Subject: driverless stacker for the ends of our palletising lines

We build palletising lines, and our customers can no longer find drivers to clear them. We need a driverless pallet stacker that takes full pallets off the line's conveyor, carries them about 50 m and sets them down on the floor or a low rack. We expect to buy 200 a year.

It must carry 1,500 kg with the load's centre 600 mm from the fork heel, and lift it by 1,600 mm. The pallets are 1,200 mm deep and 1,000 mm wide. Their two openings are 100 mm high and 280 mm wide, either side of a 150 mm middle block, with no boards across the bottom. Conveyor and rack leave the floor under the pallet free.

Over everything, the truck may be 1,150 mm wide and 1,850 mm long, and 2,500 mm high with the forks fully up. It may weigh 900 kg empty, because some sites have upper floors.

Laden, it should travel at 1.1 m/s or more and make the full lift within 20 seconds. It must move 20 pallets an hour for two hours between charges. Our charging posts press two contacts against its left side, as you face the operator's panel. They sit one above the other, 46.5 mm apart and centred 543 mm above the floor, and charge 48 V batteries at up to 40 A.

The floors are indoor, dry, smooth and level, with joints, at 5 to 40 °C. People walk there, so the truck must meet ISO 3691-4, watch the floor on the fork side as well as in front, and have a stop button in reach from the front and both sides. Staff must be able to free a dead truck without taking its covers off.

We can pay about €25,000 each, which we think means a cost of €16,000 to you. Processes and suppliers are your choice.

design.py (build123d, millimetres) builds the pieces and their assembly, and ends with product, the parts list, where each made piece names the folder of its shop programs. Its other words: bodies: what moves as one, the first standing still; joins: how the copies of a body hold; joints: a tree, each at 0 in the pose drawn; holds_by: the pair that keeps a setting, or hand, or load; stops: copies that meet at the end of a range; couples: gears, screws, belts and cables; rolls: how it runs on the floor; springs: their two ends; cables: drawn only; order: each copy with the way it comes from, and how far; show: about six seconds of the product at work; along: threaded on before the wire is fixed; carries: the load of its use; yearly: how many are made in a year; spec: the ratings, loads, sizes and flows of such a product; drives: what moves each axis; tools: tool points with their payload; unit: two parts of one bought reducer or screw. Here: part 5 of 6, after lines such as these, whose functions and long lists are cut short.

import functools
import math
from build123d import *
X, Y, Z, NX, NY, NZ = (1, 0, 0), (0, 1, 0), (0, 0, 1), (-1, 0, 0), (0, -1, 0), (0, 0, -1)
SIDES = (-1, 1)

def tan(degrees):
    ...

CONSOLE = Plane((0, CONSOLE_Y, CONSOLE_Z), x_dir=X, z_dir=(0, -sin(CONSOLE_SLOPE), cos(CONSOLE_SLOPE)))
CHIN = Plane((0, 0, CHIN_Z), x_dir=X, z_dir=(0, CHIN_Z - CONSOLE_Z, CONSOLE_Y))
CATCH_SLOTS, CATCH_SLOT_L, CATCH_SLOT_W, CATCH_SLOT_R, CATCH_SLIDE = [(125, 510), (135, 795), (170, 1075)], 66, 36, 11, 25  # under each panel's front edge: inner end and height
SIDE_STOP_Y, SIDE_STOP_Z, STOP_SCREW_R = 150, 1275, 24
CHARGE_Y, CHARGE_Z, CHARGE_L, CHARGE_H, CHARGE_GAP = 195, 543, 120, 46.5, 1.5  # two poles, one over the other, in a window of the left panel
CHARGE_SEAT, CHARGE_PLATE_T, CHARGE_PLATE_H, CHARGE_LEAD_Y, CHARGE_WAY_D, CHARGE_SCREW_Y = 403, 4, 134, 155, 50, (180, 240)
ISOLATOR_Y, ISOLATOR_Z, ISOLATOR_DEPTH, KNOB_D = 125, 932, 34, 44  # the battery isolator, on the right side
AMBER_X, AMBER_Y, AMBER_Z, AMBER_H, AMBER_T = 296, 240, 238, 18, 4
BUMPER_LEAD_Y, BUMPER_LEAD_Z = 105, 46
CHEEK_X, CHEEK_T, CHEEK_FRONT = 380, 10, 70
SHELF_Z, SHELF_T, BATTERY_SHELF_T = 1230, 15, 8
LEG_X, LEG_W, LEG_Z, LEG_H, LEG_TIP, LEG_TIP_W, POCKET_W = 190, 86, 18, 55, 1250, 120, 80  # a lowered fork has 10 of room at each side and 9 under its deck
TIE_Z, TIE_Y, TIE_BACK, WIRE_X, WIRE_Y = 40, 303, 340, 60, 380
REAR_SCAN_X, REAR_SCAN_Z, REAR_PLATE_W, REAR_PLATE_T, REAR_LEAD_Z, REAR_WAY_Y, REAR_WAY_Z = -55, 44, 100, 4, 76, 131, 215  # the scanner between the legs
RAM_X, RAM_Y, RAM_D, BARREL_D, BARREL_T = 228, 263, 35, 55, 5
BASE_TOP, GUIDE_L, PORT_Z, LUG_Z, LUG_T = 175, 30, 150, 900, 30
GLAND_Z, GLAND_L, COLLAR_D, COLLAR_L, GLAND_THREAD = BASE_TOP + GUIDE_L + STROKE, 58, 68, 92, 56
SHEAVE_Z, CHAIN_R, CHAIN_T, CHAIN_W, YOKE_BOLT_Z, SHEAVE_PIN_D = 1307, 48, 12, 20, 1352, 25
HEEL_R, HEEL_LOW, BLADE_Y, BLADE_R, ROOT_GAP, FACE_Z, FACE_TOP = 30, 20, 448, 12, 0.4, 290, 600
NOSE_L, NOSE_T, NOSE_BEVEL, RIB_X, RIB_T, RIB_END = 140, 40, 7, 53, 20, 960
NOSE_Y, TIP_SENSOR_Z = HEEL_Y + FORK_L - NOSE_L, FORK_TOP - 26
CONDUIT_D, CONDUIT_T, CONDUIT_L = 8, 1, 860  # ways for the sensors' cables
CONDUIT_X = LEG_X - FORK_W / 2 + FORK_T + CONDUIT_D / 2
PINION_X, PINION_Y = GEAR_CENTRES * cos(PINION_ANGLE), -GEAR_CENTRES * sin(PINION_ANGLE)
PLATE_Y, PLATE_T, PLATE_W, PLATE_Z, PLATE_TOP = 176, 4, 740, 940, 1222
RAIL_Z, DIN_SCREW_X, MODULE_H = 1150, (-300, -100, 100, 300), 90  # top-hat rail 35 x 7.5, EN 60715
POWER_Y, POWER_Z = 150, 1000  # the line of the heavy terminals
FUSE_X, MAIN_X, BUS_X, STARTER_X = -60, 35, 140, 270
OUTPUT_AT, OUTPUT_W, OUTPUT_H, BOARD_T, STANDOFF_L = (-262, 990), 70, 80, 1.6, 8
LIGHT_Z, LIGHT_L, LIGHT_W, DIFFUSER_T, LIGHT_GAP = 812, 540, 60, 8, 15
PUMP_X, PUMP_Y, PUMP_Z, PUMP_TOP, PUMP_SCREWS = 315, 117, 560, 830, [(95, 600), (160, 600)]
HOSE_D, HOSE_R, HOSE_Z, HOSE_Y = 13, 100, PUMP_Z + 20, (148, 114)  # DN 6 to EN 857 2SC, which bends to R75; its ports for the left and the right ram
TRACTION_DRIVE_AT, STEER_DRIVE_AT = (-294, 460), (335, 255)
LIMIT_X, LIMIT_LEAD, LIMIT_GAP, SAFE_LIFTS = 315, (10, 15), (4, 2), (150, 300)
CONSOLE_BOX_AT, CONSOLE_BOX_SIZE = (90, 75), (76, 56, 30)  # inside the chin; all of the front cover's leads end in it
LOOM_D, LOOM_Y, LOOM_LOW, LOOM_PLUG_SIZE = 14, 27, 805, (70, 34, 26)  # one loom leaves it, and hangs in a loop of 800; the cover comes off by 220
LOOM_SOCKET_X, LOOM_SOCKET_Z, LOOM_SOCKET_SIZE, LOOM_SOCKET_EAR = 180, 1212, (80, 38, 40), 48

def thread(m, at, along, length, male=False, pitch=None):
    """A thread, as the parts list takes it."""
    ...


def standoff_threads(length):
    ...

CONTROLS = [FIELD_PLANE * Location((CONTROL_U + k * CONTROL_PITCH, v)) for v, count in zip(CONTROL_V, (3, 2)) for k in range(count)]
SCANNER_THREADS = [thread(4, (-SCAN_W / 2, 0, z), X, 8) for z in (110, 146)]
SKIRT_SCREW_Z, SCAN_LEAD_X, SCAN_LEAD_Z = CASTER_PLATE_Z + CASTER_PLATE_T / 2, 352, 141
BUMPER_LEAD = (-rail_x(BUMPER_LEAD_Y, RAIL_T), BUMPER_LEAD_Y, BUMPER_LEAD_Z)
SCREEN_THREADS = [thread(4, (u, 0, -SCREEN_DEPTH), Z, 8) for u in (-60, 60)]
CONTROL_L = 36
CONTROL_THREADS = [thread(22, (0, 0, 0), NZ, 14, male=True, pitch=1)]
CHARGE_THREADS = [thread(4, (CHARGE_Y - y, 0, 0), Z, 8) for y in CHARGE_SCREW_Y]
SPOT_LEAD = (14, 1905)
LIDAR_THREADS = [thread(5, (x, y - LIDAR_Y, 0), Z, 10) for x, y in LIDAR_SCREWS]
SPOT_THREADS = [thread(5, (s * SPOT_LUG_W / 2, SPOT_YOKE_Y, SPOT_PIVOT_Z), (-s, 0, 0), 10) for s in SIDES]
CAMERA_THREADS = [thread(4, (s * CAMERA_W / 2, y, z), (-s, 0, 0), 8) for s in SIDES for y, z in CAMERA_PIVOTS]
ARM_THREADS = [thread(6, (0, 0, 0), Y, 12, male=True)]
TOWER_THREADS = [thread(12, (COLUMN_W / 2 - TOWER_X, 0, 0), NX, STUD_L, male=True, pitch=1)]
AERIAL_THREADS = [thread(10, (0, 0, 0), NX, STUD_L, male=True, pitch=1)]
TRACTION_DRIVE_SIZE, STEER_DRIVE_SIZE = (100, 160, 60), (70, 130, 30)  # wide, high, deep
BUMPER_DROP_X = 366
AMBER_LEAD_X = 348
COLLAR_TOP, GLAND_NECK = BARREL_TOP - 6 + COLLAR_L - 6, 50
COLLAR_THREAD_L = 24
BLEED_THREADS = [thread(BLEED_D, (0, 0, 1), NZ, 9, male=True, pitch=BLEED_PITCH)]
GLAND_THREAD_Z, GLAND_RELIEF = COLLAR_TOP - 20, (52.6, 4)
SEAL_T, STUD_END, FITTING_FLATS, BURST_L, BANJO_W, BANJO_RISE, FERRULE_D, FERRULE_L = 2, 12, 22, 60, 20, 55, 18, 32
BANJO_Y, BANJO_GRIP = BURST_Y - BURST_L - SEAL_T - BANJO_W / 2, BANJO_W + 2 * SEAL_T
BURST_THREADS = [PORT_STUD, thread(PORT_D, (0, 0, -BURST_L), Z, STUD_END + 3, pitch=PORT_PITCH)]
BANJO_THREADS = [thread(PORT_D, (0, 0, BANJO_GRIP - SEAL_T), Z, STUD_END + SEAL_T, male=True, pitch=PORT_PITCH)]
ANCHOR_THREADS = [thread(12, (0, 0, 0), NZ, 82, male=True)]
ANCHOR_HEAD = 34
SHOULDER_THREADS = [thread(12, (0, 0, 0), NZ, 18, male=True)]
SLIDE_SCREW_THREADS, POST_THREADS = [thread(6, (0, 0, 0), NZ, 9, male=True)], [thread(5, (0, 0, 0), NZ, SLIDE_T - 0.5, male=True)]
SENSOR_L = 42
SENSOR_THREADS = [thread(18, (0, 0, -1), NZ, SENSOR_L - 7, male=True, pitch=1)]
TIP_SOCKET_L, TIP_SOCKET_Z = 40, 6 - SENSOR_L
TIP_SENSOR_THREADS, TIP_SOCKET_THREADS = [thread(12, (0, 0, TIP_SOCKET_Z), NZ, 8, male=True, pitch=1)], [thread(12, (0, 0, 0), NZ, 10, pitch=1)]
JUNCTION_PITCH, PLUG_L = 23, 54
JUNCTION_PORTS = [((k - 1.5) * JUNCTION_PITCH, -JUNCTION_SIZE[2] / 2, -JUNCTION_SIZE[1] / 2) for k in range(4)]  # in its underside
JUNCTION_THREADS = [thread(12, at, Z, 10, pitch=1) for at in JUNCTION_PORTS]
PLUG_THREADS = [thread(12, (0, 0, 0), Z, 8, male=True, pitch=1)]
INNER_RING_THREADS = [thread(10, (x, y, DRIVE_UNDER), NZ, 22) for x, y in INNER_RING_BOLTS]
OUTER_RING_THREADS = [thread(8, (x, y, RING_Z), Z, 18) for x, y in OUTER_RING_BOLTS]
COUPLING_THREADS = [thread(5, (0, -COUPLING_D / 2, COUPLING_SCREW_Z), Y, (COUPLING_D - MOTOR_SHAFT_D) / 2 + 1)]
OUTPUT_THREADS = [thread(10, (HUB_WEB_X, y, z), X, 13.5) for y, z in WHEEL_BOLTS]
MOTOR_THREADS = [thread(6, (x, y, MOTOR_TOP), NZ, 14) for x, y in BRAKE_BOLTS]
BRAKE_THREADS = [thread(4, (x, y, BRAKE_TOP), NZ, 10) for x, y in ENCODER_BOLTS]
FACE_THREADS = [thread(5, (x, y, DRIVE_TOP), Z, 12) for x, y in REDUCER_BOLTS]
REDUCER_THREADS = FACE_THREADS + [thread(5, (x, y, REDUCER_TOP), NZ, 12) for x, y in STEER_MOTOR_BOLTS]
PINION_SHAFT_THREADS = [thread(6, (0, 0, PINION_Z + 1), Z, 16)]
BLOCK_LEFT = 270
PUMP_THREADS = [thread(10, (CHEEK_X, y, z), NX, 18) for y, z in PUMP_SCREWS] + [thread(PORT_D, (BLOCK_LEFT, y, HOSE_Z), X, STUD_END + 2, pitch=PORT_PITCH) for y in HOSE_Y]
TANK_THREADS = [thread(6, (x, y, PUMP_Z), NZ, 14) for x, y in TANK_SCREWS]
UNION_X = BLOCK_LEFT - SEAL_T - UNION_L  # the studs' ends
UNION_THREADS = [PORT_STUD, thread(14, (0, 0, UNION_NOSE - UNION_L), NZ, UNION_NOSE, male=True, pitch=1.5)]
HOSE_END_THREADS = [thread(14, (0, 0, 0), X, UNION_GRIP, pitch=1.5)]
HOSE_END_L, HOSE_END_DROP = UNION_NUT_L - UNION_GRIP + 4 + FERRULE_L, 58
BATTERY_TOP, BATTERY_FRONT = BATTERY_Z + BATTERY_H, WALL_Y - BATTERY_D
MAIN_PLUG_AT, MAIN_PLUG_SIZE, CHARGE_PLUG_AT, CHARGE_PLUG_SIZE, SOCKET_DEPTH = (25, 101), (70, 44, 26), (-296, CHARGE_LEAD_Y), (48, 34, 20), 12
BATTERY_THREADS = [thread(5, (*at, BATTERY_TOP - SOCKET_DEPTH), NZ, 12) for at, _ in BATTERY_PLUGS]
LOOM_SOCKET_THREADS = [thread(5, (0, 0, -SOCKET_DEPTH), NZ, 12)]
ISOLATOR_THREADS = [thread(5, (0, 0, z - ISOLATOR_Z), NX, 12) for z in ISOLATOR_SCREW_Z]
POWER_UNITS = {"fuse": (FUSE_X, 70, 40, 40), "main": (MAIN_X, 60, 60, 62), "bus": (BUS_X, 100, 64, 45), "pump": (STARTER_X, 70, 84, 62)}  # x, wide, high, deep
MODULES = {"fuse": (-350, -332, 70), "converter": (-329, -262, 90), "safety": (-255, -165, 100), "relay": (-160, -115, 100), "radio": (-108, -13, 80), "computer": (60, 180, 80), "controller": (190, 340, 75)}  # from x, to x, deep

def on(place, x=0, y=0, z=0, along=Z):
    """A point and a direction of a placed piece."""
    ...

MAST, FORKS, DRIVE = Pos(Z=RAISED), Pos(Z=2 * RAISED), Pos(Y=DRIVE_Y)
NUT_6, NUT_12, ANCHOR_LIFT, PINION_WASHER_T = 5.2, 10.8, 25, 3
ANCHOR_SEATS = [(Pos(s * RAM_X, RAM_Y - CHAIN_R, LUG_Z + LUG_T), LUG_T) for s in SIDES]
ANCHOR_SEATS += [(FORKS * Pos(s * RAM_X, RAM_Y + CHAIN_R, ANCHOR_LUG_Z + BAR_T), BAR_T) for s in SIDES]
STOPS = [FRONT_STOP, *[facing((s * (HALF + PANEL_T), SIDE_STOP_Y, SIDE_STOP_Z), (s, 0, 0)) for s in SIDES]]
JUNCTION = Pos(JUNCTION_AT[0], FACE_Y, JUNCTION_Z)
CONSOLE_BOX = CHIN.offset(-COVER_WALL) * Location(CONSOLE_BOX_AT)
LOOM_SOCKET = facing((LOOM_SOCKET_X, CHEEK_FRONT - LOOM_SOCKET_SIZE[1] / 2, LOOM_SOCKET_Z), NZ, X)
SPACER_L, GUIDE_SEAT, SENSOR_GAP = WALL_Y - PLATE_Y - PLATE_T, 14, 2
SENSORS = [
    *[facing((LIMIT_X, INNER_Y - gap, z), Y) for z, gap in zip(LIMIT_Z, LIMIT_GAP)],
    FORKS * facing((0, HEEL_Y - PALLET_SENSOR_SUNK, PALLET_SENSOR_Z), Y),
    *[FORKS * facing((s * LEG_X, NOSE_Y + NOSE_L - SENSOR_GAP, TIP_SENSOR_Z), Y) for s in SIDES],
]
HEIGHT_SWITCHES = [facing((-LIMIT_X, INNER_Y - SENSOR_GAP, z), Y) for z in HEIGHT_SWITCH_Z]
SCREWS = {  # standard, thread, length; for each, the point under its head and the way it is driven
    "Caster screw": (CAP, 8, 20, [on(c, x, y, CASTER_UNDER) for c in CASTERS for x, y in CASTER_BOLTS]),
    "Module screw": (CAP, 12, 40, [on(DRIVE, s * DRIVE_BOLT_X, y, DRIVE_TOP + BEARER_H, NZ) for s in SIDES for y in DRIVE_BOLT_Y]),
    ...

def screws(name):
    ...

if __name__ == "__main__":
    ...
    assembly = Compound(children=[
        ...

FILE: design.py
        *screws("Gear case screw"),  # Gear case screw
        *screws("Wheel screw"),  # Wheel screw
        *screws("Traction motor screw"),  # Traction motor screw
        *screws("Coupling screw"),  # Coupling screw
        *screws("Brake screw"),  # Brake screw
        *screws("Encoder screw"),  # Encoder screw
        *screws("Reducer screw"),  # Reducer screw
        *screws("Steering motor screw"),  # Steering motor screw
        *screws("Pinion screw"),  # Pinion screw
        *screws("Guard screw"),  # Guard screw
        *screws("Release bolt"),  # Release bolt
        *screws("Rear scanner screw"),  # Rear scanner screw
        *screws("Scanner plate screw"),  # Scanner plate screw
        *screws("Lug screw"),  # Lug screw
        *screws("Guide screw"),  # Guide screw
        *screws("Plunger screw"),  # Plunger screw
        *screws("Yoke screw"),  # Yoke screw
        *screws("Pin set screw"),  # Pin set screw
        *screws("Pad screw"),  # Pad screw
        *screws("Low tie screw"),  # Low tie screw
        *screws("Carriage box screw"),  # Carriage box screw
        *screws("Tip sensor screw"),  # Tip sensor screw
        *screws("Wire bolt"),  # Wire bolt
        *screws("Clip screw"),  # Clip screw
        *screws("Drive screw"),  # Drive screw
        *screws("Pump screw"),  # Pump screw
        *screws("Tank screw"),  # Tank screw
        *screws("Strap screw"),  # Strap screw
        *screws("Battery plug screw"),  # Battery plug screw
        *screws("Charge plug screw"),  # Charge plug screw
        *screws("Isolator screw"),  # Isolator screw
        *screws("Plate screw"),  # Plate screw
        *screws("Power unit screw"),  # Power unit screw
        *screws("DIN rail screw"),  # DIN rail screw
        *screws("Output board screw"),  # Output board screw
        *screws("Light board screw"),  # Light board screw
        *screws("Sounder screw"),  # Sounder screw
        *screws("Column screw"),  # Column screw
        *screws("Splice screw"),  # Splice screw
        *screws("Levelling screw"),  # Levelling screw
        *screws("Lidar screw"),  # Lidar screw
        *screws("Hood screw"),  # Hood screw
        *screws("Blanking screw"),  # Blanking screw
        *screws("Spot yoke screw"),  # Spot yoke screw
        *screws("Spot screw"),  # Spot screw
        *screws("Camera bracket screw"),  # Camera bracket screw
        *screws("Camera screw"),  # Camera screw
        *screws("Scanner screw"),  # Scanner screw
        *screws("Bumper screw"),  # Bumper screw
        *screws("Skirt screw"),  # Skirt screw
        *screws("Screen screw"),  # Screen screw
        *screws("Loom socket screw"),  # Loom socket screw
        *screws("Loom plug screw"),  # Loom plug screw
        *screws("Cover screw"),  # Cover screw
        *screws("Charge screw"),  # Charge screw
        *screws("Charge plate screw"),  # Charge plate screw
        *screws("Stop screw"),  # Stop screw
        *screws("Panel screw"),  # Panel screw
    ])


# ================================================================ parts list
S355, S235, DC01, C45, ABS, ACRYLIC = "structural steel S355", "mild steel S235", "steel DC01", "steel C45", "ABS", "acrylic"
DARK, BLACK, NAVY, GREY, ZINC = "#33373b paint", "#17191c paint", "#222834 paint", "#9a9d9f paint", "zinc steel"
MADE = {  # count, material, finish
    "Bulkhead": (1, S355, BLACK), "Leg": (2, S355, BLACK), "Mast foot": (2, S355, BLACK), "Leg tie": (1, S355, BLACK),
    "Bay wall": (2, S355, BLACK), "Drive bearer": (2, S355, BLACK), "Caster plate": (2, S355, BLACK), "Cheek": (2, S355, BLACK),
    "Bay web": (2, S355, BLACK), "Shear plate": (2, S355, BLACK), "Bay roof": (1, S355, BLACK), "Battery shelf": (1, S355, BLACK), "Top shelf": (1, S355, BLACK), "Outer upright": (2, S355, BLACK), "Eye plate": (2, S355, BLACK),
    "Panel lug": (8, S235, BLACK), "Drive guard": (1, DC01, BLACK), "Battery strap": (1, DC01, ZINC), "Electrics plate": (1, "galvanised steel DX51D", ZINC),
    "Load hub": (4, C45, "steel"), "Load tyre": (4, "TPU", "#b8742a plastic"), "Load axle": (4, "alloy steel 42CrMo4", "blackened steel"),
    "Bearing spacer": (4, S235, "blackened steel"), "Wheel shim": (8, S235, "blackened steel"),
    "Drive plate": (1, S355, ZINC), "Drive hub": (1, C45, "blackened steel"), "Pinion": (2, "case-hardening steel 16MnCr5", "blackened steel"),
    "Ram base": (2, S355, BLACK), "Barrel": (2, S355, BLACK), "Ram collar": (2, S355, BLACK), "Ram lug": (2, S355, BLACK),
    "Gland": (2, "ductile iron", "blackened steel"), "Plunger": (2, "hardened shaft steel", "chrome"), "Plunger guide": (2, "phosphor bronze", "bronze"),
    "Left inner upright": (1, S355, BLACK), "Right inner upright": (1, S355, BLACK), "Top tie": (1, S355, BLACK), "Low tie": (1, S355, BLACK),
    "Yoke hanger": (2, S355, BLACK), "Yoke foot": (2, S355, BLACK), "Yoke cheek": (4, S355, BLACK),
    "Sheave": (2, C45, "blackened steel"), "Sheave pin": (2, "alloy steel 42CrMo4", "blackened steel"), "Cable pulley": (1, "acetal (POM)", "black plastic"),
    "Roller stub": (8, S355, "steel"), "Thrust pad": (8, "phosphor bronze", "bronze"),
    "Roller plate": (2, S355, GREY), "Crossbar": (2, S355, GREY), "Anchor lug": (2, S355, GREY), "Fork rib": (4, S355, GREY),
    "Face plate": (1, S355, GREY), "Fork blade": (2, S355, GREY), "Fork nose": (2, S355, GREY), "Fork conduit": (2, S235, GREY),
    "Column flange": (1, S235, NAVY), "Lower column": (1, S235, NAVY), "Upper column": (1, S235, NAVY), "Splice": (2, S235, NAVY), "Column apron": (1, S235, NAVY),
    "Head tray": (1, S235, NAVY), "Head hood": (1, DC01, NAVY), "Hood tab": (4, S235, NAVY), "Levelling plate": (1, "aluminium 5052-H32", BLACK),
    "Spot yoke": (1, DC01, BLACK), "Camera bracket": (1, DC01, NAVY), "Aerial stay": (2, DC01, ZINC),
    "Skirt": (1, S355, DARK), "Skirt post": (2, S355, DARK), "Sill": (2, S235, DARK), "Left liner": (1, DC01, DARK), "Right liner": (1, DC01, DARK), "Bumper carrier": (1, S235, DARK),
    "Left brow": (1, ABS, "#33373b plastic"), "Right brow": (1, ABS, "#33373b plastic"), "Amber lens": (2, ACRYLIC, "#f0a010 plastic"), "Bumper rail": (1, "aluminium 6063-T6", "aluminium"),
    "Front cover": (1, ABS, "#f1f1ee plastic"), "Cover block": (6, ABS, "white plastic"), "Screen clamp": (1, DC01, ZINC),
    "Strip lens": (1, ACRYLIC, "#18b4ff plastic"), "Round lens": (1, ACRYLIC, "#18b4ff plastic"), "Diffuser": (1, ACRYLIC, "white plastic"),
    "Left panel": (1, DC01, "#7a1a35 paint"), "Right panel": (1, DC01, "#123f86 paint"), "Name plate": (1, ACRYLIC, "#2447b8 plastic"),
    "Panel clip": (6, "stainless spring steel 301", "steel"), "Light board": (1, "FR4", "white plastic"), "Output board": (1, "FR4", "green plastic"),
    "Tensioner slide": (1, S235, ZINC), "Scanner plate": (1, S235, ZINC), "Charge plate": (1, S235, ZINC),
}
GLAND_THREADS = {
    "Gland": [thread(GLAND_THREAD, (0, 0, GLAND_THREAD_Z), Z, COLLAR_TOP - GLAND_THREAD_Z - GLAND_RELIEF[1], male=True, pitch=2)],
    "Ram collar": [thread(GLAND_THREAD, (0, 0, COLLAR_TOP), NZ, COLLAR_THREAD_L, pitch=2)],
}
CASTER, SLEWING = "sprung swivel caster 80 x 40, 300 kg, polyurethane, 15 mm travel, 66 N/mm, set to 1 kN", "slewing ring, four-point, external gear m2 z123, sealed, with centring diameters"
GEARBOX, REDUCER = "helical-bevel wheel gearbox 28:1, 1,120 kg, oil-filled, with a spigot and a jaw coupling input", "planetary reducer 72, 35:1, 20 mm keyed output on tapered rollers, 4.5 kN radial"
TRACTION, STEERING = "servo motor 130, 48 V 1570 W, 5 N m at 3000 rpm", "servo motor 60, 48 V 400 W, 1.27 N m at 3000 rpm, absolute encoder"
BRAKE, ANGLE = "spring-applied brake 6 N m, 24 V 30 W, with hand release and release switch", "multi-turn safety encoder 58 on a bearing block, 24 V, CANopen"
ROLLER, SHEAVE_BEARING = "mast roller bearing 45 x 88.4 x 30, cylindrical tread, sealed", "double-row roller bearing 25 x 47 x 30, C4, sealed"
PUMP = "hydraulic power unit 48 V 2200 W, 5.6 L/min at 190 bar, with 210 bar relief, check and proportional lowering valves"
LIDAR, SCAN = "navigation laser scanner 360 degrees, 24 V 8 W", "safety laser scanner 270 degrees, 24 V 4 W"
SPOT_LAMP, DEPTH_CAMERA, TOWER = "blue LED warning spot 24 V 10 W", "3D obstacle camera 24 V 8 W", "LED signal tower 50 mm, 24 V 3 W"
TOUCH, CHARGE = "7 inch touchscreen 24 V 6 W", "charging contact on an insulating base, 48 V 40 A"
STEEL, ALUMINIUM, PLASTIC, RUBBER = "steel", "aluminium", "black plastic", "black rubber"
BOUGHT = {  # count, what is bought, grams, material, finish, threads
    "Eyebolt": (2, "grade 8 eyebolt M12, 1,000 kg", 180, "steel", ZINC, [thread(12, (0, 0, 0), NZ, 19, male=True)]),
    "Caster housing": (2, CASTER, 1500, "steel", ZINC), "Caster fork": (2, CASTER, 900, "steel", ZINC), "Caster wheel": (2, CASTER, 600, "TPU", "#b8742a plastic"),
    "Caster spring": (2, CASTER, 200, "spring steel", "blackened steel"),
    "Slewing inner": (1, SLEWING, 5700, "steel", STEEL, INNER_RING_THREADS), "Slewing outer": (1, SLEWING, 3700, "steel", STEEL, OUTER_RING_THREADS),
    "Gear case": (1, GEARBOX, 16200, "cast iron", BLACK), "Input pinion": (1, GEARBOX, 490, "steel", STEEL),
    "Coupling hub": (1, "jaw coupling hub, size 24, bore 22 H7 with keyway", 110, "aluminium", ALUMINIUM, COUPLING_THREADS),
    "Coupling spider": (1, "polyurethane spider for a jaw coupling, size 24, 92 Shore A, 35 N m", 18, "TPU", "orange plastic"),
    "Layshaft": (1, GEARBOX, 1300, "steel", STEEL), "Output shaft": (1, GEARBOX, 3400, "steel", STEEL, OUTPUT_THREADS),
    "Drive tyre": (1, "press-on polyurethane tyre 230 x 85 x 190 on a steel band", 3000, "steel", "#b8742a plastic"),  # the material is the band's
    "Traction stator": (1, TRACTION, 6000, "aluminium", BLACK, MOTOR_THREADS), "Traction rotor": (1, TRACTION, 2900, "steel", STEEL),
    "Brake": (1, BRAKE, 2600, "steel", ZINC, BRAKE_THREADS), "Brake disc": (1, BRAKE, 200, "steel", STEEL),
    "Brake hub": (1, "hexagon hub for the brake, 18 H7 with keyway", 70, "steel", "blackened steel"),
    "Brake circlip": (1, "circlip DIN 471 18 x 1.2", 1.2, "spring steel", "blackened steel"), "Pin circlip": (2, "circlip DIN 471 25 x 1.2", 1.9, "spring steel", "blackened steel"),
    "Motor encoder": (1, "two-channel safety encoder 58, sine and cosine, 24 V", 200, "aluminium", PLASTIC),
    "Reducer case": (1, REDUCER, 1700, "steel", ALUMINIUM, REDUCER_THREADS), "Reducer output": (1, REDUCER, 520, "steel", STEEL, PINION_SHAFT_THREADS), "Reducer input": (1, REDUCER, 220, "steel", STEEL),
    "Steering stator": (1, STEERING, 950, "aluminium", BLACK), "Steering rotor": (1, STEERING, 350, "steel", STEEL),
    "Angle encoder": (1, ANGLE, 650, "aluminium", ALUMINIUM, FACE_THREADS), "Angle encoder shaft": (1, ANGLE, 330, "steel", STEEL, PINION_SHAFT_THREADS),
    "Lock pin": (4, "spring pin ISO 8752 6 x 50", 7, "spring steel", "blackened steel"),
    "Liner grommet": (2, "grommet 6 x 10 for a 3 mm wall", 0.6, "rubber EPDM", RUBBER), "Column grommet": (1, "grommet 6 x 10 for a 4 mm wall", 0.6, "rubber EPDM", RUBBER),
    "Tray grommet": (1, "grommet 22 x 30 for a 4 mm wall", 4, "rubber EPDM", RUBBER), "Cheek grommet": (1, "grommet 42 x 50 for a 10 mm wall", 10, "rubber EPDM", RUBBER),
    "Skirt grommet": (1, "grommet 6 x 10 for a 3 mm wall", 0.6, "rubber EPDM", RUBBER), "Strap foam": (1, "self-adhesive EPDM foam strip 50 x 4, 760 long", 20, "foam", RUBBER),
    "Guard grommet": (1, "grommet 6 x 10 for a 2 mm wall", 0.5, "rubber EPDM", RUBBER),
    "Pinion washer": (2, "shaft end washer 6.4 x 26 x 3", 12, "steel", ZINC), "Plunger washer": (2, "heavy washer DIN 7349 13 x 30 x 6", 27, "steel", ZINC),
    "Gland bush": (2, "wrapped steel bush 35 x 39 x 20, PTFE-lined", 35, "steel", STEEL),
    "Back-up ring": (2, "scarf-cut PTFE back-up ring 45.2 x 50 x 1.4, for an O-ring of 3", 1.1, "PTFE", "white plastic"),
    "Rod seal": (2, "polyurethane U-cup rod seal 35 x 43 x 7", 4, "TPU", "blue plastic"), "Wiper": (2, "polyurethane rod wiper 35 x 43 x 8, for a groove of 5 to ISO 6195 A", 3, "TPU", "blue plastic"),
    "Bonded seal": (8, "self-centring bonded seal G3/8, steel with an NBR lip, 17.3 x 23.8 x 2", 3, "steel", ZINC),
    "Burst valve": (2, "hose-burst valve in a straight G3/8 body, male and female, 350 bar", 170, "steel", ZINC, BURST_THREADS),
    "Banjo bolt": (2, "banjo bolt G3/8, 350 bar", 65, "steel", ZINC, BANJO_THREADS), "Hose banjo": (2, "crimped banjo hose end G3/8, DN 6", 110, "steel", ZINC),
    "Pump stud": (2, "straight stud coupling G3/8 to 8L, 315 bar", 45, "steel", ZINC, UNION_THREADS),
    "Straight hose end": (1, "crimped straight hose end 8L with swivel nut, DN 6", 70, "steel", ZINC, HOSE_END_THREADS),
    "Bent hose end": (1, "crimped 90 degree hose end 8L with swivel nut, DN 6", 80, "steel", ZINC, HOSE_END_THREADS),
    "Bleed valve": (2, "bleed valve R1/8, 350 bar", 12, "steel", ZINC, BLEED_THREADS),
    "Sheave bearing inner": (2, SHEAVE_BEARING, 110, "steel", STEEL), "Sheave bearing outer": (2, SHEAVE_BEARING, 120, "steel", STEEL),
    "Shoulder screw": (1, "shoulder screw ISO 7379 16 x 20, M12", 80, "steel", "blackened steel", SHOULDER_THREADS),
    "Cable clip": (3, "cushioned cable clip 6.5 mm", 6, "PA6", PLASTIC),
    "Slide screw": (2, "shoulder screw DIN 923 8 x 5, M6", 7, "steel", ZINC, SLIDE_SCREW_THREADS),
    "Wall post": (1, "spring anchor post M5, groove at 20", 6, "steel", ZINC, POST_THREADS), "Slide post": (1, "spring anchor post M5, groove at 15", 5, "steel", ZINC, POST_THREADS),
    "Tensioner spring": (1, "extension spring with two eyes, wire 1.2, 12 outside, free length 110, 0.23 N/mm", 23, "spring steel", ZINC),
    "Roller inner": (8, ROLLER, 310, "steel", STEEL), "Roller outer": (8, ROLLER, 700, "steel", STEEL),
    "Roller shim": (8, "pack of shim rings DIN 988 45 x 55, 2 thick", 12, "steel", STEEL),
    "Chain anchor": (4, "leaf chain anchor bolt M12 for BL444", 160, "steel", "blackened steel", ANCHOR_THREADS),
    "Mast limit sensor": (2, "inductive sensor M18, 24 V, range 8 mm", 50, "brass", "chrome", SENSOR_THREADS),
    "Height switch": (2, "fail-safe inductive sensor M18, 24 V, two OSSD outputs", 50, "brass", "chrome", SENSOR_THREADS),
    "Pallet sensor": (1, "diffuse photoelectric sensor M18, 24 V", 50, "brass", "chrome", SENSOR_THREADS),
    "Fork tip sensor": (2, "diffuse photoelectric sensor, smooth barrel 18, 24 V, with M12 connector", 50, "brass", "chrome", TIP_SENSOR_THREADS),
    "Tip socket": (2, "M12 socket, A-coded, moulded on a 2 m lead with an open end", 12, "PA6", PLASTIC, TIP_SOCKET_THREADS),
    "Sensor nut": (1, "lock nut M18 x 1", 7, "brass", "chrome", [thread(18, (0, 0, 0), Z, 4, pitch=1)]),
    "Junction box": (1, "sensor junction box, four M12 ports, 24 V", 250, "PA6", PLASTIC, JUNCTION_THREADS),
    "Sensor plug": (4, "field-wireable M12 plug, A-coded, with screw terminals", 22, "PA6", PLASTIC, PLUG_THREADS),
    "Height encoder": (1, "two-channel safety draw-wire encoder 2 m, 24 V, CANopen Safety, with wire-break detection", 600, "aluminium", ALUMINIUM),
    "Pump unit": (1, PUMP, 14000, "steel", BLACK, PUMP_THREADS), "Oil tank": (1, "power unit's oil tank 3 L with breather, filled", 3200, "HDPE", "white plastic", TANK_THREADS),
    "Battery": (1, "lithium iron phosphate battery 51.2 V 60 Ah with protection board, thermistor, CAN, a main socket and a switched charge socket", 34000, "steel", BLACK, BATTERY_THREADS),
    "Battery plug": (1, "keyed two-pole battery plug 160 A 80 V", 190, "PA6", "grey plastic"), "Charge plug": (1, "keyed two-pole battery plug 50 A 80 V", 70, "PA6", "grey plastic"),
    "Isolator": (1, "lockable battery isolator switch 250 A 80 V", 380, "PA6", "#d0202a plastic", ISOLATOR_THREADS),
    "Traction drive": (1, "servo drive 48 V 40 A, 100 A peak, with safe torque off and a 24 V 2 A brake output", 1300, "aluminium", ALUMINIUM),
    "Steering drive": (1, "servo drive 48 V 12 A, 30 A peak, with safe torque off", 550, "aluminium", ALUMINIUM),
    "Plate spacer": (6, "steel spacer 6.4 x 12 x 10", 6, "steel", ZINC),
    "Main fuse": (1, "bolt-down fuse 150 A 80 V in a covered holder", 120, "PA6", PLASTIC),
    "Contactor": (1, "DC contactor 150 A 80 V, coil 24 V 12 W, with mirror contact and precharge resistor", 460, "PA6", PLASTIC),
    "Pump controller": (1, "soft-start DC pump controller 48 V, current limit 90 A, with enable input", 600, "aluminium", ALUMINIUM),
    "Bus block": (1, "two-pole fused distribution block 160 A", 350, "PA6", "grey plastic"),
    "DIN rail": (1, "top-hat rail 35 x 7.5 x 700, EN 60715", 230, "steel", ZINC),
    "Control fuse": (1, "fuse 10 A 80 V, 10 x 38, in a rail holder", 70, "PA6", "grey plastic"),
    "Converter": (1, "isolated DC converter 48 V to 24 V 240 W, with remote on and off", 700, "aluminium", ALUMINIUM),
    "Safety controller": (1, "safety controller 24 V, two-channel inputs", 550, "PC", "yellow plastic"),
    "Safety relay": (1, "safety relay module 24 V, three circuits of two force-guided relays, with feedback contacts", 400, "PC", "yellow plastic"),
    "Radio": (1, "Wi-Fi client with Ethernet switch 24 V 6 W", 500, "aluminium", BLACK),
    "Computer": (1, "fanless navigation computer 24 V 25 W", 1100, "aluminium", ALUMINIUM),
    "Vehicle controller": (1, "vehicle controller with CAN, 24 V 10 W", 800, "PC", "grey plastic"),
    "Output standoff": (4, "brass standoff M3 x 8, male and female", 1.6, "brass", "brass", standoff_threads(STANDOFF_L)),
    "Light standoff": (8, "brass standoff M3 x 15, male and female", 3, "brass", "brass", standoff_threads(LIGHT_GAP)),
    "Sounder": (1, "piezo sounder 24 V 95 dB", 30, "ABS", PLASTIC),
    "Lidar base": (1, LIDAR, 350, "aluminium", "#c9a83a paint", LIDAR_THREADS), "Lidar head": (1, LIDAR, 650, "PC", PLASTIC),
    "Spot lamp": (1, SPOT_LAMP, 200, "aluminium", BLACK, SPOT_THREADS), "Spot lens": (1, SPOT_LAMP, 20, "PC", "#2050ff plastic"),
    "Camera": (1, DEPTH_CAMERA, 650, "aluminium", NAVY, CAMERA_THREADS), "Camera window": (1, DEPTH_CAMERA, 25, "glass", PLASTIC),
    "Ball arm": (1, "ball-and-socket tablet arm, M6 stud", 220, "aluminium", BLACK, ARM_THREADS),
    "Tower base": (1, TOWER, 180, "PC", "#b4bcb8 plastic", TOWER_THREADS), "Tower lens": (1, TOWER, 140, "PC", "#40e0a0 plastic"),
    "Aerial": (2, "Wi-Fi whip aerial with an elbow foot", 35, "ABS", PLASTIC, AERIAL_THREADS),
    "Amber lamp": (2, "potted amber LED strip 24 V 3 W, self-adhesive", 50, "silicone", "#f0a010 plastic"),
    "Corner scanner": (2, SCAN, 230, "aluminium", PLASTIC, SCANNER_THREADS), "Scanner window": (2, SCAN, 40, "PC", PLASTIC),
    "Rear scanner": (1, SCAN, 230, "aluminium", PLASTIC, SCANNER_THREADS), "Rear scanner window": (1, SCAN, 40, "PC", PLASTIC),
    "Safety edge": (1, "pressure-sensitive safety edge 28 x 36, two channels, 24 V", 1100, "rubber EPDM", RUBBER),
    "Screen": (1, TOUCH, 560, "ABS", PLASTIC, SCREEN_THREADS), "Screen glass": (1, TOUCH, 36, "glass", "#56698f plastic"),
    "Selector": (1, "selector switch 22 mm, 24 V", 40, "PA6", PLASTIC, CONTROL_THREADS),
    "Key switch": (1, "key switch 22 mm, 24 V", 60, "zinc", "chrome", CONTROL_THREADS),
    "Start button": (1, "lit push button 22 mm, 24 V", 40, "PA6", "#1fa860 plastic", CONTROL_THREADS),
    "Network socket": (1, "RJ45 panel socket 22 mm", 25, "PA6", PLASTIC, CONTROL_THREADS),
    "USB socket": (1, "USB panel socket 22 mm with cap", 25, "PA6", PLASTIC, CONTROL_THREADS),
    "Stop button": (3, "emergency stop button 22 mm, two break contacts, plug-in terminals, 24 V", 55, "PA6", "#d0202a plastic", CONTROL_THREADS),
    "Ring nut": (8, "ring nut M22 x 1", 3, "PA6", PLASTIC, [thread(22, (0, 0, 0), Z, 4, pitch=1)]),
    "Console box": (1, "terminal box 76 x 56 x 30, with a strain relief for the loom", 120, "ABS", "grey plastic"),
    "Loom plug": (1, "keyed 40-pole harness plug with screened pairs, 24 V 5 A", 90, "PA6", PLASTIC),
    "Loom socket": (1, "keyed 40-pole harness socket in a surface housing, 24 V 5 A", 180, "aluminium", ALUMINIUM, LOOM_SOCKET_THREADS),
    "Charge base": (2, CHARGE, 100, "PA6", PLASTIC, CHARGE_THREADS), "Charge contact": (2, CHARGE, 70, "copper", "chrome"),
}
STANDARD = {
    "Wheel bearing inner": (8, "BEARING 6204"), "Wheel bearing outer": (8, "BEARING 6204"), "Gland O-ring": (2, "ORING 45x3"),
    "Anchor nut": (12, "ISO4032 M12"), "Levelling nut": (12, "ISO4032 M6"), "Arm nut": (1, "ISO4032 M6"), "Insert": (6, "INSERT M6x10"),
    "Tower nut": (1, "ISO4035 M12x1"), "Aerial nut": (2, "ISO4035 M10x1"), "Release nut": (1, "ISO4032 M8"), "Module dowel": (2, "ISO2338 8x24"),
    **{name: (len(places), f"{standard} M{m}x{length}") for name, (standard, m, length, places) in SCREWS.items()},
}
MORE = {"Panel clip": {"flexible": True}, "Brake circlip": {"flexible": True}, "Pin circlip": {"flexible": True}, "Back-up ring": {"flexible": True}, "Stop screw": {"finish": "blackened steel"}}
COUNT = {name: row[0] for table in (MADE, BOUGHT, STANDARD) for name, row in table.items()}


def every(*names):
    return [f"{name}-{k + 1}" for name in names for k in range(COUNT[name])]


def share(k, of, *names):
    """The k-th of so many equal shares of each piece's copies: a side, a wheel, a roller."""
    return [f"{name}-{n + 1}" for name in names for n in range(k * COUNT[name] // of, (k + 1) * COUNT[name] // of)]


def joined(kind, these, *others):
    """Joins each copy to its own counterpart among the others."""
    joins = []
    for other in others:
        a, b = (every(c) if isinstance(c, str) else c for c in (these, other))
        n = max(len(a), len(b))
        joins += [[a[k * len(a) // n], b[k * len(b) // n], kind] for k in range(n)]
    return joins


# ================================================================ order of assembly
def put(copies, way=Z, travel=100):
    return {"put": every(copies) if isinstance(copies, str) else copies, "from": list(way), "travel": travel}


def outward(copies, travel=100, toward=1):
    """A left and a right set of copies, each from its own side."""
    copies = every(copies) if isinstance(copies, str) else copies
    half = len(copies) // 2
    return [put(copies[:half], (-toward, 0, 0), travel), put(copies[half:], (toward, 0, 0), travel)]


def drive(name, copies=None, travel=0):
    """Drives screws, those that point one way in one step."""
    _, _, length, places = SCREWS[name]
    ways = {}
    for copy, (_, along) in zip(every(name), places):
        if copies is None or copy in copies:
            ways.setdefault(tuple(round(-c, 6) for c in along), []).append(copy)
    return [put(copies, way, travel or length + 10) for way, copies in ways.items()]


def built(name, steps, way, travel):
    return [{"group": name, "steps": steps}, put(["@" + name], way, travel)]


def hooked_on(name, steps, s):
    """A side panel comes from its side, drops its clips into the cover's slots, and slides home along the bow."""
    return [{"group": name, "steps": steps}, {"put": ["@" + name], "path": [[s * CATCH_SLIDE, 1.2, 0], [0, -11, 0], [s * 325, 0, 0]]}]


CHASSIS_STEPS = [
    put("Bulkhead"), put("Leg", Y), put("Mast foot", Y), put("Leg tie"), put("Bay wall", NY, 270), put("Drive bearer", NY, 290), put("Caster plate", NY, 170),
    put("Cheek", NY, 140), put("Bay web", NY, 170), put("Shear plate", NY, 60), put("Bay roof", Y, 120), put("Battery shelf", NY, 170), put("Top shelf", NY, 140), put("Outer upright", Y, 120), put("Eye plate"),
    *outward("Panel lug", 40),
]


def load_wheel_steps(k):
    inner, outer = share(k, 4, "Wheel bearing inner"), share(k, 4, "Wheel bearing outer")
    tyre = {"put": share(k, 4, "Load tyre"), "in_place": "poured"}
    wheel = [put(share(k, 4, "Load hub")), tyre, put([inner[0], outer[0]], NX, 30), put(share(k, 4, "Bearing spacer"), X, 70), put([inner[1], outer[1]], X, 30)]
    return [*built(f"load wheel {k + 1}", wheel, Z, 90), put(share(k, 4, "Wheel shim"), Z, 70), put(share(k, 4, "Load axle"), (SIDES[k // 2], 0, 0), 130), put(share(k, 4, "Lock pin"), Z, 60)]


DRIVE_STEPS = [
    put("Drive plate"), put("Module dowel", Z, 30), put(every("Reducer case", "Reducer output", "Reducer input")), put(every("Angle encoder", "Angle encoder shaft")), *drive("Reducer screw"),
    put(every("Slewing inner", "Slewing outer"), NZ, 60), *drive("Ring screw"), put("Pinion", NZ, 50), put("Pinion washer", NZ, 20), *drive("Pinion screw"),
    put(every("Gear case", "Input pinion", "Layshaft", "Output shaft"), NZ, 70), *drive("Gear case screw"),
    *built("drive wheel", [put("Drive hub"), put("Drive tyre", X)], NX, 180), *drive("Wheel screw"),
    put("Coupling spider"), *built("traction motor", [put(every("Traction stator", "Traction rotor")), put("Coupling hub", NZ, 50), *drive("Coupling screw")], Z, 260), *drive("Traction motor screw"),
    put("Brake hub"), put("Brake circlip"), put(every("Brake", "Brake disc")), *drive("Brake screw"), put("Motor encoder"), *drive("Encoder screw"),
    put(every("Steering stator", "Steering rotor"), Z, 170), *drive("Steering motor screw"),
]


def anchor_steps(k):
    lock, *nuts = share(k, 4, "Anchor nut")
    anchor = [put(share(k, 4, "Chain anchor")), put([lock], NZ, 80)]
    return [{"group": f"anchor {k + 1}", "steps": anchor}, *[{"put": [copy], "path": [[0, 0, z], [0, -150, 0]]} for copy, z in ((f"@anchor {k + 1}", 70), (nuts[0], -45), (nuts[1], -35))]]


def ram_steps(k):
    def own(*names):
        return share(k, 2, *names)

    plunger = [put(own("Plunger")), put(own("Plunger guide"), NZ, 20), *drive("Guide screw", own("Guide screw"))]
    gland = [put(own("Gland")), put(own("Gland bush"), NZ, 30), put(own("Rod seal"), Z, 40), put(own("Wiper"), Z, 20), put(own("Back-up ring"), NZ, 20), put(own("Gland O-ring"), NZ, 20)]
    ram = [put(own("Ram base")), put(own("Barrel")), put(own("Ram collar")), put(own("Ram lug"), NY), *anchor_steps(k), *built(f"plunger {k + 1}", plunger, Z, 560), *built(f"gland {k + 1}", gland, Z, 580)]
    return built(f"ram {k + 1}", ram, Z, 1400)


def roller_steps(k):
    """Stubs, shims, rollers and pads of the inner mast (0) or of the carriage (1)."""
    def own(name):
        return share(k, 2, name)

    rings = [ring for both in zip(own("Roller inner"), own("Roller outer")) for ring in both]
    return [*outward(own("Roller stub"), 20), *outward(own("Roller shim"), 35), *[put(rings[2 * n:2 * n + 2], (SIDES[n // 2], 0, 0), 35) for n in range(4)], *outward(own("Thrust pad"), 10), *drive("Pad screw", own("Pad screw"))]


CARRIAGE_STEPS = [
    put("Fork blade"), put("Fork conduit", NZ, 60), put("Fork rib", NY, 640), put("Face plate", Z, 470), put("Fork nose", Y), put("Crossbar", NY), *outward("Roller plate"), put("Anchor lug", NY), *roller_steps(1),
    put("Junction box", NY, 230), put("Height encoder", NY, 230), *drive("Carriage box screw", travel=220), put("Sensor plug", NZ, 20), put("Pallet sensor", Y, 60), put("Sensor nut", NY, 45),
    *[step for k in (0, 1) for step in built(f"tip sensor {k + 1}", [put(share(k, 2, "Fork tip sensor")), put(share(k, 2, "Tip socket"), NY, 20)], Y, 100)], *drive("Tip sensor screw"),
    put(["Cable clip-3"], NY), *drive("Clip screw", ["Clip screw-3"]), *anchor_steps(2), *anchor_steps(3),
]
MAST_STEPS = [
    put("Top tie"), put(every("Left inner upright", "Right inner upright"), NZ), put("Yoke hanger", NZ), *roller_steps(0),
    *[step for k in (0, 1) for step in built(f"yoke {k + 1}", [put(share(k, 2, "Yoke foot")), put(share(k, 2, "Yoke cheek"))], Y, 120)], *drive("Yoke screw"),
    *built("carriage", CARRIAGE_STEPS, NZ, 820), put("Low tie", Y, 30), *drive("Low tie screw"),
]
SHEAVE_STEPS = [
    *[step for k in (0, 1) for step in built(f"sheave {k + 1}", [put(share(k, 2, "Sheave")), put(share(k, 2, "Sheave bearing inner", "Sheave bearing outer"), (-SIDES[k], 0, 0), 40)], Y, 120)],
    *outward("Sheave pin", 75, toward=-1), *outward("Pin circlip", 10), *drive("Pin set screw"), put("Cable pulley", X, 30), put("Shoulder screw", X, 50),
]
TENSIONER_STEPS = [
    put("Tensioner slide", Y), put("Slide screw", Y, 30), put(every("Cable clip")[:2], Y), *drive("Clip screw", every("Clip screw")[:2]), put(every("Wall post", "Slide post"), Y, 30), put("Tensioner spring", Y, 30),
]
ELECTRICS_STEPS = [
    put("Electrics plate"), put(every("Main fuse", "Contactor", "Pump controller", "Bus block", "DIN rail", "Output standoff"), NY), *drive("Power unit screw"), *drive("DIN rail screw"),
    put("Output board", NY), *drive("Output board screw"),
    put(every("Control fuse", "Converter", "Safety controller", "Safety relay", "Radio", "Computer", "Vehicle controller"), NY),
]
UPPER_COLUMN_STEPS = [
    put("Upper column"), put("Splice", NZ, 40), put("Head tray"), put("Tray grommet"), *drive("Levelling screw"), put(share(0, 3, "Levelling nut")), put(share(1, 3, "Levelling nut")),
    *built("lidar", [put("Levelling plate"), put(every("Lidar base", "Lidar head")), *drive("Lidar screw")], Z, 30), put(share(2, 3, "Levelling nut")),
    *built("hood", [put("Head hood"), put("Hood tab", NZ, 50)], Z, 190), *drive("Hood screw"), *drive("Blanking screw", ["Blanking screw-3"]),
    put("Column grommet", NY), put("Spot yoke", NY), *drive("Spot yoke screw"), put(every("Spot lamp", "Spot lens"), NY), *drive("Spot screw"),
    put("Camera bracket", NY), *drive("Camera bracket screw"), put(every("Camera", "Camera window"), NY), *drive("Camera screw"), put("Ball arm", NY),
    {"put": ["Arm nut-1"], "path": [[0, 20, 0], [0, 0, -150]]}, put(every("Tower base", "Tower lens"), X, 40), {"put": ["Tower nut-1"], "path": [[-20, 0, 0], [0, 0, -140]]},
]
SKIRT_STEPS = [
    put("Skirt"), put("Skirt post", Y), put("Bumper carrier", NZ), put(["Sill-1"], (-1, -1, 0)), put(["Sill-2"], (1, -1, 0)), put(every("Left liner", "Right liner"), Y, 280),
    put("Left brow", (-1, -1, 0)), put("Right brow", (1, -1, 0)), put("Amber lamp", Z, 70), put(["Amber lens-1"], (-1, -1, 0)), put(["Amber lens-2"], (1, -1, 0)),
    put("Liner grommet", Y, 280), put("Skirt grommet", NX, 70), put("Bumper rail", NY, 380), *drive("Bumper screw"), put("Safety edge", NZ, 60),
    *[put(share(k, 2, "Corner scanner", "Scanner window"), (s, -1, 0)) for k, s in enumerate(SIDES)], *drive("Scanner screw"),
]
PANEL_OUT, PANEL_IN, STOP_OUT = tuple(CONSOLE.z_dir), tuple(-CONSOLE.z_dir), CHIN.z_dir
COVER_STEPS = [
    put("Front cover"), put("Cover block", Y), put("Insert", Y, 20), put("Diffuser", Y, 200), put(every("Strip lens", "Round lens"), NY),
    put("Light standoff", Y, 20), put("Light board", Y, 200), *drive("Light board screw"),
    put(every("Screen", "Screen glass"), PANEL_OUT), put("Screen clamp", PANEL_IN, 60), *drive("Screen screw"),
    put(every("Selector", "Key switch", "Start button", "Network socket", "USB socket"), PANEL_OUT), put(every("Ring nut")[:5], PANEL_IN, 45),
    put(["Stop button-1"], STOP_OUT), put(["Ring nut-6"], -STOP_OUT, 45), put("Console box", Y, 200),
]
LEFT_PANEL_STEPS = [put("Left panel"), put(share(0, 2, "Panel clip"), Y, 30), put(["Stop button-2"], NX), put(["Ring nut-7"], X, 45), *drive("Stop screw", share(0, 2, "Stop screw")), put("Name plate", NY)]
RIGHT_PANEL_STEPS = [put("Right panel"), put(share(1, 2, "Panel clip"), Y, 30), put(["Stop button-3"], X), put(["Ring nut-8"], NX, 45), *drive("Stop screw", share(1, 2, "Stop screw"))]
CHARGE_STEPS = [put("Charge plate"), *[put(share(k, 2, "Charge base", "Charge contact"), NX) for k in (0, 1)], *drive("Charge screw")]
REAR_SCANNER_STEPS = [put("Scanner plate"), put(every("Rear scanner", "Rear scanner window"), Y), *drive("Rear scanner screw")]


def port_steps(k):
    """Each fitting takes its seals on the bench, and goes in through the shear plate's open corner."""
    port_seal, inner_seal, outer_seal = ([f"Bonded seal-{k + n}"] for n in (1, 3, 5))
    valve = [put(share(k, 2, "Burst valve")), put(port_seal, Y, 20)]
    banjo = [put(share(k, 2, "Hose banjo")), put(outer_seal, NY, 20), put(share(k, 2, "Banjo bolt"), NY, 45), put(inner_seal, Y, 20)]
    return [*built(f"burst valve {k + 1}", valve, NY, 240), *built(f"banjo {k + 1}", banjo, NY, 180)]


PUMP_STEPS = [
    put("Pump unit"), put("Oil tank", NZ), *drive("Tank screw", travel=230), put(share(3, 4, "Bonded seal"), NX, 50), put("Pump stud", NX, 50), put(every("Straight hose end", "Bent hose end"), NX, 50),
]

ORDER = [
    *CHASSIS_STEPS, *[step for k in range(4) for step in load_wheel_steps(k)],
    *[put(share(k, 2, "Caster housing", "Caster fork", "Caster spring", "Caster wheel"), NZ, 240) for k in (0, 1)], *drive("Caster screw"),
    {"group": "drive module", "steps": DRIVE_STEPS}, {"put": ["@drive module"], "path": [[0, 0, -12], [0, -320, 0]]}, *drive("Module screw", travel=280),
    put("Release nut"), *drive("Release bolt"), *built("guard", [put("Drive guard"), put("Guard grommet", Y, 20)], Y, 120), *drive("Guard screw"), *drive("Wire bolt"),
    *built("rear scanner", REAR_SCANNER_STEPS, Y, 100), *drive("Scanner plate screw"),
    *ram_steps(0), *ram_steps(1), *drive("Lug screw"), *port_steps(0), *port_steps(1), *TENSIONER_STEPS, put(every("Mast limit sensor", "Height switch"), Y, 150),
    *outward("Bleed valve", 20, toward=-1), put("Sounder", Y, 120), *drive("Sounder screw"),
    *built("mast", MAST_STEPS, Z, 1150), put("Plunger washer", Z, 180), *drive("Plunger screw"), *SHEAVE_STEPS, put("Eyebolt"),
    put(every("Traction drive", "Steering drive"), NY, 180), *drive("Drive screw"),
    {"put": ["Isolator-1"], "path": [[-70, 0, 0], [0, -160, 0]]}, *drive("Isolator screw"), *built("pump", PUMP_STEPS, NY, 180), *drive("Pump screw"),
    put("Battery", NY, 180), *built("strap", [put("Battery strap"), put("Strap foam", Y, 160)], NY, 180), *drive("Strap screw"), put("Cheek grommet", NX, 40),
    *built("charge contacts", CHARGE_STEPS, NX, 40), *drive("Charge plate screw"), put(every("Battery plug", "Charge plug"), Z, 20), *drive("Battery plug screw"), *drive("Charge plug screw"),
    put("Plate spacer", NY), *built("electrics", ELECTRICS_STEPS, NY, 180), *drive("Plate screw"),
    *built("column", [put("Column flange"), put("Lower column"), put("Column apron", Y, 30), *drive("Blanking screw", every("Blanking screw")[:2])], Z, 200), *drive("Column screw"), *outward("Aerial", 20),
    *[{"put": [nut], "path": [[-20 * s, 0, 0], [0, 0, 140]]} for nut, s in zip(every("Aerial nut"), SIDES)], put("Aerial stay", Z, 130),
    *built("head", UPPER_COLUMN_STEPS, Z, 140), *drive("Splice screw"),
    *built("skirt", SKIRT_STEPS, NY, 340), *drive("Skirt screw"),
    # The loom is plugged in while the cover stands in front of the truck
    put("Loom socket", NY), *drive("Loom socket screw"), put("Loom plug", NZ, 30), *drive("Loom plug screw"), *built("cover", COVER_STEPS, NY, 220), *drive("Cover screw"),
    *hooked_on("left panel", LEFT_PANEL_STEPS, -1), *hooked_on("right panel", RIGHT_PANEL_STEPS, 1), *drive("Panel screw"),
]


# ================================================================ cables, hoses and chains
# Inside the chassis they are tied to the plates, and a sleeve guards them where they pass one; ties, sleeves and most plugs are left out
def run(corners, radius, body="chassis", place=Location()):
    """Straight runs between corners, with a bend of that radius at each."""
    points = [(place * Pos(*c)).position for c in corners]
    ways = [(b - a).normalized() for a, b in zip(points, points[1:])]
    stations = [(points[0], ways[0])]
    for point, before, after in zip(points[1:], ways, ways[1:]):
        cut = radius * tan(before.get_angle(after) / 2)
        stations += [(point - before * cut, before), (point + after * cut, after)]
    stations.append((points[-1], ways[-1]))
    kept = [s for s, following in zip(stations, stations[1:]) if (following[0] - s[0]).length > 0.5] + stations[-1:]
    return [[body, [round(c, 2) for c in point], [round(c, 4) for c in way]] for point, way in kept]


def cable(d, *corners, finish=RUBBER, body="chassis", place=Location()):
    return {"d": d, "finish": finish, "through": run(corners, 3.2 * d, body, place)}


def fork_cable(*corners):
    return cable(4.5, *corners, body="carriage", place=FORKS)


def over_sheave(x, r=CHAIN_R):
    front, back, top = RAM_Y - r, RAM_Y + r, SHEAVE_Z + r
    return run([(x, front, SHEAVE_Z), (x, front, top), (x, back, top), (x, back, SHEAVE_Z)], r, "inner mast", MAST)


def chain(k):
    """Leaf chain BL444, 44 kN, from the ram's lug over the sheave to the carriage; it is drawn as a round cord"""
    fixed, moving = (list(on(ANCHOR_SEATS[n][0], z=ANCHOR_LIFT + ANCHOR_HEAD)[0]) for n in (k, k + 2))
    return {"d": CHAIN_T, "finish": "blackened steel", "through": [["chassis", fixed, list(Z)], *over_sheave(fixed[0]), ["carriage", moving, list(NZ)]]}


def hose(*corners):
    return {"d": HOSE_D, "finish": RUBBER, "through": run(corners, HOSE_R)}


RAIL_LOW, RAIL_TOP, DUCT_LOW, DUCT_TOP = RAIL_Z - MODULE_H / 2, RAIL_Z + MODULE_H / 2, 1080, 1213
OUTPUT_PITCH, OUTPUT_ROW, SUPPLY_U, INPUT_U, LIGHT_LEAD_Z = 13, 28, -14, 14, 995
BOARD_FACE, RED = PLATE_Y - STANDOFF_L - BOARD_T, "red rubber"
MAIN_LEAD_X, MAIN_LEAD_Z, CHARGE_LEAD_X, CHARGE_LEAD_Z = MAIN_PLUG_AT[0] + MAIN_PLUG_SIZE[0] / 2, BATTERY_TOP + 15, CHARGE_PLUG_AT[0] - CHARGE_PLUG_SIZE[0] / 2, BATTERY_TOP + 11
PLUS_Y, MINUS_Y = (MAIN_PLUG_AT[1] + s * 11 for s in SIDES)
ISOLATOR_BACK, STEER_DRIVE_SIDE = CHEEK_X - ISOLATOR_DEPTH, STEER_DRIVE_AT[0] - STEER_DRIVE_SIZE[0] / 2


def output(k, y):
    """Out of the output board's k-th terminal, as far forward as y."""
    x, z = OUTPUT_AT[0] + (k - 1.5) * OUTPUT_PITCH, OUTPUT_AT[1] - OUTPUT_ROW
    return (x, BOARD_FACE, z), (x, y, z)


def from_safety(x, y, lane_x, z=DUCT_LOW):
    """Down out of the safety controller or its relay, and across to a lane beside the battery."""
    return (x, y, RAIL_LOW), (x, y, z), (lane_x, y, z)


def charge_lead(s, finish):
    y, z = CHARGE_LEAD_Y + 6 * s, CHARGE_Z + 7.5 * s
    return cable(8, (-CHARGE_SEAT - CHARGE_PLATE_T, y, z), (-352, y, z), (-352, y, CHARGE_LEAD_Z), (CHARGE_LEAD_X, y, CHARGE_LEAD_Z), finish=finish)


def to_scanner(s, y):
    return (s * SCAN_LEAD_X, y, SCAN_LEAD_Z), (s * SCAN_LEAD_X, 13, SCAN_LEAD_Z), (s * 388.6, 13, SCAN_LEAD_Z)


def behind(place, depth, reach):
    """Out of the back of a panel unit."""
    return on(place, z=-depth)[0], on(place, z=-depth - reach)[0]


def into_box(k):
    """Down into the k-th way in the console box's top."""
    x, y, z = on(CONSOLE_BOX, (k - 2.5) * 12, CONSOLE_BOX_SIZE[1] / 2, -20)[0]
    return (x, y, z + 36), (x, y, z)


def control_cable(k, way, *between):
    """From a control on the console, over the top shelf, to the console box."""
    return cable(5, *behind(CONTROLS[k], CONTROL_L, 32), *between, *into_box(way))


def from_socket(d, u, y, x=None):
    """Out of the loom socket's back and down into the unit under it, or along the top of the rail to the unit at x."""
    start, z = LOOM_SOCKET_X + u, LOOM_SOCKET_Z + 9
    along = [] if x is None else [(x, y, z)]
    return cable(d, (start, CHEEK_FRONT, z), (start, y, z), *along, (start if x is None else x, y, RAIL_TOP))


def cover_loom():
    start, end = on(CONSOLE_BOX, -26, -CONSOLE_BOX_SIZE[1] / 2, -17)[0], on(LOOM_SOCKET, -20, 0, LOOM_PLUG_SIZE[2])[0]
    return cable(LOOM_D, start, (start[0], LOOM_Y, LOOM_LOW), (end[0], LOOM_Y, LOOM_LOW), (end[0], LOOM_Y, end[2] - 140), (*end[:2], end[2] - 50), end)


def side_stop_cable(s, y, x):
    """A bight on the top shelf lets the panel come away far enough to unplug its button."""
    back, bight = on(STOPS[1 + (s > 0)], z=-CONTROL_L)[0], SHELF_Z + SHELF_T + 10
    return cable(5, back, (s * 350, SIDE_STOP_Y, SIDE_STOP_Z), (s * 310, 120, bight), (s * 190, 120, bight), (s * 190, y, bight), (s * 300, y, bight), (s * 300, y, DUCT_TOP), (x, y, DUCT_TOP), (x, y, RAIL_TOP))


def port(k, z):
    """Down out of the junction box's k-th plug, as far as z."""
    x, y, top = (JUNCTION * Pos(JUNCTION_PORTS[k])).position
    return (x, y, top - PLUG_L), (x, y, z)


def tip_cable(s, *start):
    end = NOSE_Y + NOSE_L - SENSOR_GAP + TIP_SOCKET_Z - TIP_SOCKET_L
    along_fork = (CONDUIT_X, start[-1][1]), (CONDUIT_X, BLADE_Y + CONDUIT_L + 20), (LEG_X, NOSE_Y - 50), (LEG_X, end)
    return fork_cable(*start, *[(s * x, y, TIP_SENSOR_Z) for x, y in along_fork])


def link(a, b):
    return cable(8, (MODULES[a][1], 160, RAIL_Z - 30), (MODULES[b][0], 160, RAIL_Z - 30))


def heavy(a, b, dz=0, finish=RED):
    (xa, wa), (xb, wb) = POWER_UNITS[a][:2], POWER_UNITS[b][:2]
    return cable(10, (xa + wa / 2, POWER_Y, POWER_Z + dz), (xb - wb / 2, POWER_Y, POWER_Z + dz), finish=finish)


CABLES = {
    "left chain": chain(0),
    "right chain": chain(1),
    "left hose": hose((UNION_X - HOSE_END_L, HOSE_Y[0], HOSE_Z), (60, HOSE_Y[0], HOSE_Z), (-60, BANJO_Y, HOSE_Z), (-RAM_X, BANJO_Y, HOSE_Z), (-RAM_X, BANJO_Y, PORT_Z + BANJO_RISE)),
    "right hose": hose((RAM_X, HOSE_Y[1], HOSE_Z - HOSE_END_DROP), (RAM_X, HOSE_Y[1], 480), (RAM_X, BANJO_Y, 380), (RAM_X, BANJO_Y, PORT_Z + BANJO_RISE)),
    "battery plus": cable(10, (MAIN_LEAD_X, PLUS_Y, MAIN_LEAD_Z), (250, PLUS_Y, MAIN_LEAD_Z), (ISOLATOR_BACK, 108, MAIN_LEAD_Z), finish=RED),
    "isolated plus": cable(10, (ISOLATOR_BACK, 108, 945), (250, PLUS_Y, 945), (-150, PLUS_Y, 945), (-150, POWER_Y, POWER_Z), (FUSE_X - 35, POWER_Y, POWER_Z), finish=RED),
    "battery minus": cable(10, (MAIN_LEAD_X, MINUS_Y, MAIN_LEAD_Z), (104, MINUS_Y, MAIN_LEAD_Z), (104, POWER_Y, POWER_Z - 32)),
    "fuse link": heavy("fuse", "main"),
    "main link": heavy("main", "bus"),
    "pump link": heavy("bus", "pump", 12),
    "pump return": heavy("bus", "pump", -12, RUBBER),
    "pump plus": cable(10, (STARTER_X + 35, POWER_Y, POWER_Z), (338, POWER_Y, POWER_Z), (338, POWER_Y, PUMP_TOP), finish=RED),
    "pump minus": cable(10, (STARTER_X + 22, 125, POWER_Z - 42), (STARTER_X + 22, 125, PUMP_TOP)),
    "pump enable": cable(5, (STARTER_X, 130, RAIL_LOW), (STARTER_X, 130, POWER_Z + 42)),
    "charge plus": charge_lead(1, RED),
    "charge minus": charge_lead(-1, RUBBER),
    "traction supply": cable(12, (120, 132, 985), (120, 90, 985), (-360, 90, 985), (-360, 90, 570), (-330, 90, 500), (-330, 90, 430), (-330, 130, 430)),
    "steering supply": cable(8, (150, POWER_Y, POWER_Z - 32), (150, POWER_Y, 935), (244, POWER_Y, 935), (244, POWER_Y, 870), (244, 28, 870), (224, 28, 800), (224, 28, 310), (255, 56, 310), (STEER_DRIVE_SIDE, 56, 310)),
    "control plus": cable(5, (FUSE_X + 25, 162, POWER_Z + 20), (FUSE_X + 25, 162, 1048), (-341, 162, 1048), (-341, 162, RAIL_LOW), finish=RED),
    "control minus": cable(5, (110, 162, POWER_Z + 32), (110, 162, 1060), (-300, 162, 1060), (-300, 162, RAIL_LOW)),
    "traction motor": cable(12, (-244, 142, 445), (-88, 142, 445), finish="orange rubber"),
    "traction encoder": cable(6, (-244, 145, 535), (-26.8, 145, 535), finish="green rubber"),
    "speed encoder": cable(6, (-215, 72, RAIL_LOW), (-215, 72, 1066), (-354, 62, 1066), (-354, 62, 548), (-230, 80, 548), (-76.5, 80, 548), (-20.5, 135.5, 548), finish="green rubber"),
    "steering motor": cable(8, (STEER_DRIVE_SIDE, 56, 272), (255, 56, 272), (204, 28, 272), (204, 28, 400), (226, 69, 440), (226, 69, 492), (PINION_X + 40, 69, 492), finish="orange rubber"),
    "angle encoder": cable(6, *from_safety(-230, 78, -372), (-372, 78, 412), (-PINION_X - 40, 78, 412)),
    "traction bus": cable(6, *from_safety(-230, 138, -350), (-350, 138, 600), (-335, 138, 570), (-335, 138, 540)),
    "steering bus": cable(6, *from_safety(-172, 88, 214), (214, 28, 1040), (214, 28, 291), (255, 56, 291), (STEER_DRIVE_SIDE, 56, 291)),
    "left scanner": cable(6, *from_safety(-230, 114, -SCAN_LEAD_X), *to_scanner(-1, 114)),
    "right scanner": cable(6, *from_safety(-172, 104, 212), (212, 104, 290), (SCAN_LEAD_X, 104, 290), *to_scanner(1, 104)),
    "rear scanner": cable(6, *from_safety(-215, REAR_WAY_Y, -366, 1066), (-366, REAR_WAY_Y, 590), (-214, REAR_WAY_Y, 590), (-214, REAR_WAY_Y, REAR_WAY_Z), (-166, REAR_WAY_Y, REAR_WAY_Z),
                          (-166, 240, REAR_WAY_Z), (-100, 274, REAR_LEAD_Z), (REAR_SCAN_X, 274, REAR_LEAD_Z), (REAR_SCAN_X, TIE_BACK + REAR_PLATE_T, REAR_LEAD_Z)),
    "bumper": cable(5, *from_safety(-230, BUMPER_LEAD_Y, -BUMPER_DROP_X), (-BUMPER_DROP_X, BUMPER_LEAD_Y, BUMPER_LEAD_Z), BUMPER_LEAD),
    "oil pressure": cable(5, (BLOCK_LEFT, 106, PUMP_Z + 52), (233, 106, PUMP_Z + 52), (233, 106, RAIL_LOW)),
    "battery bus": cable(5, (150, 112, BATTERY_TOP), (150, 112, 1050), (200, 112, 1050), (200, 112, RAIL_LOW)),
    "lower limit": cable(5, *behind(SENSORS[0], SENSOR_L, 21), (LIMIT_X, 140, RAIL_TOP)),
    "upper limit": cable(5, *behind(SENSORS[1], SENSOR_L, 23), (LIMIT_X, 140, RAIL_LOW)),
    "lower height switch": cable(5, *from_safety(-245, 118, -366, 1088), (-366, 116, 330), (-366, 140, 260), (-LIMIT_X, 140, 215), *behind(HEIGHT_SWITCHES[0], SENSOR_L, 23)[::-1]),
    "upper height switch": cable(5, *from_safety(-245, 111, -360, 1088), (-360, 111, 335), (-360, 132, 305), (-LIMIT_X, 140, 280), *behind(HEIGHT_SWITCHES[1], SENSOR_L, 23)[::-1]),
    "board supply": cable(6, *[(OUTPUT_AT[0] + SUPPLY_U, y, z) for y, z in ((146, RAIL_LOW), (146, OUTPUT_AT[1] + OUTPUT_ROW), (BOARD_FACE, OUTPUT_AT[1] + OUTPUT_ROW))]),
    "board inputs": cable(5, *[(OUTPUT_AT[0] + INPUT_U, y, z) for y, z in ((148, RAIL_LOW), (148, OUTPUT_AT[1] + OUTPUT_ROW), (BOARD_FACE, OUTPUT_AT[1] + OUTPUT_ROW))]),
    "left amber": cable(5, *output(0, 104), (-AMBER_LEAD_X, 104, 925), (-AMBER_LEAD_X, 104, AMBER_Z), (-AMBER_LEAD_X, 32.4, AMBER_Z)),
    "spot": cable(5, *output(1, 111), (output(1, 0)[0][0], 111, 1066), (SPOT_LEAD[0], 111, 1066), (SPOT_LEAD[0], 111, SPOT_LEAD[1]), (SPOT_LEAD[0], 74.5, SPOT_LEAD[1])),
    "light feed": cable(5, *output(2, 46), (118, 46, OUTPUT_AT[1] - OUTPUT_ROW), (118, 60, 1030), (118, 60, 1222), (LOOM_SOCKET_X - LOOM_SOCKET_SIZE[0] / 2, 60, 1222)),
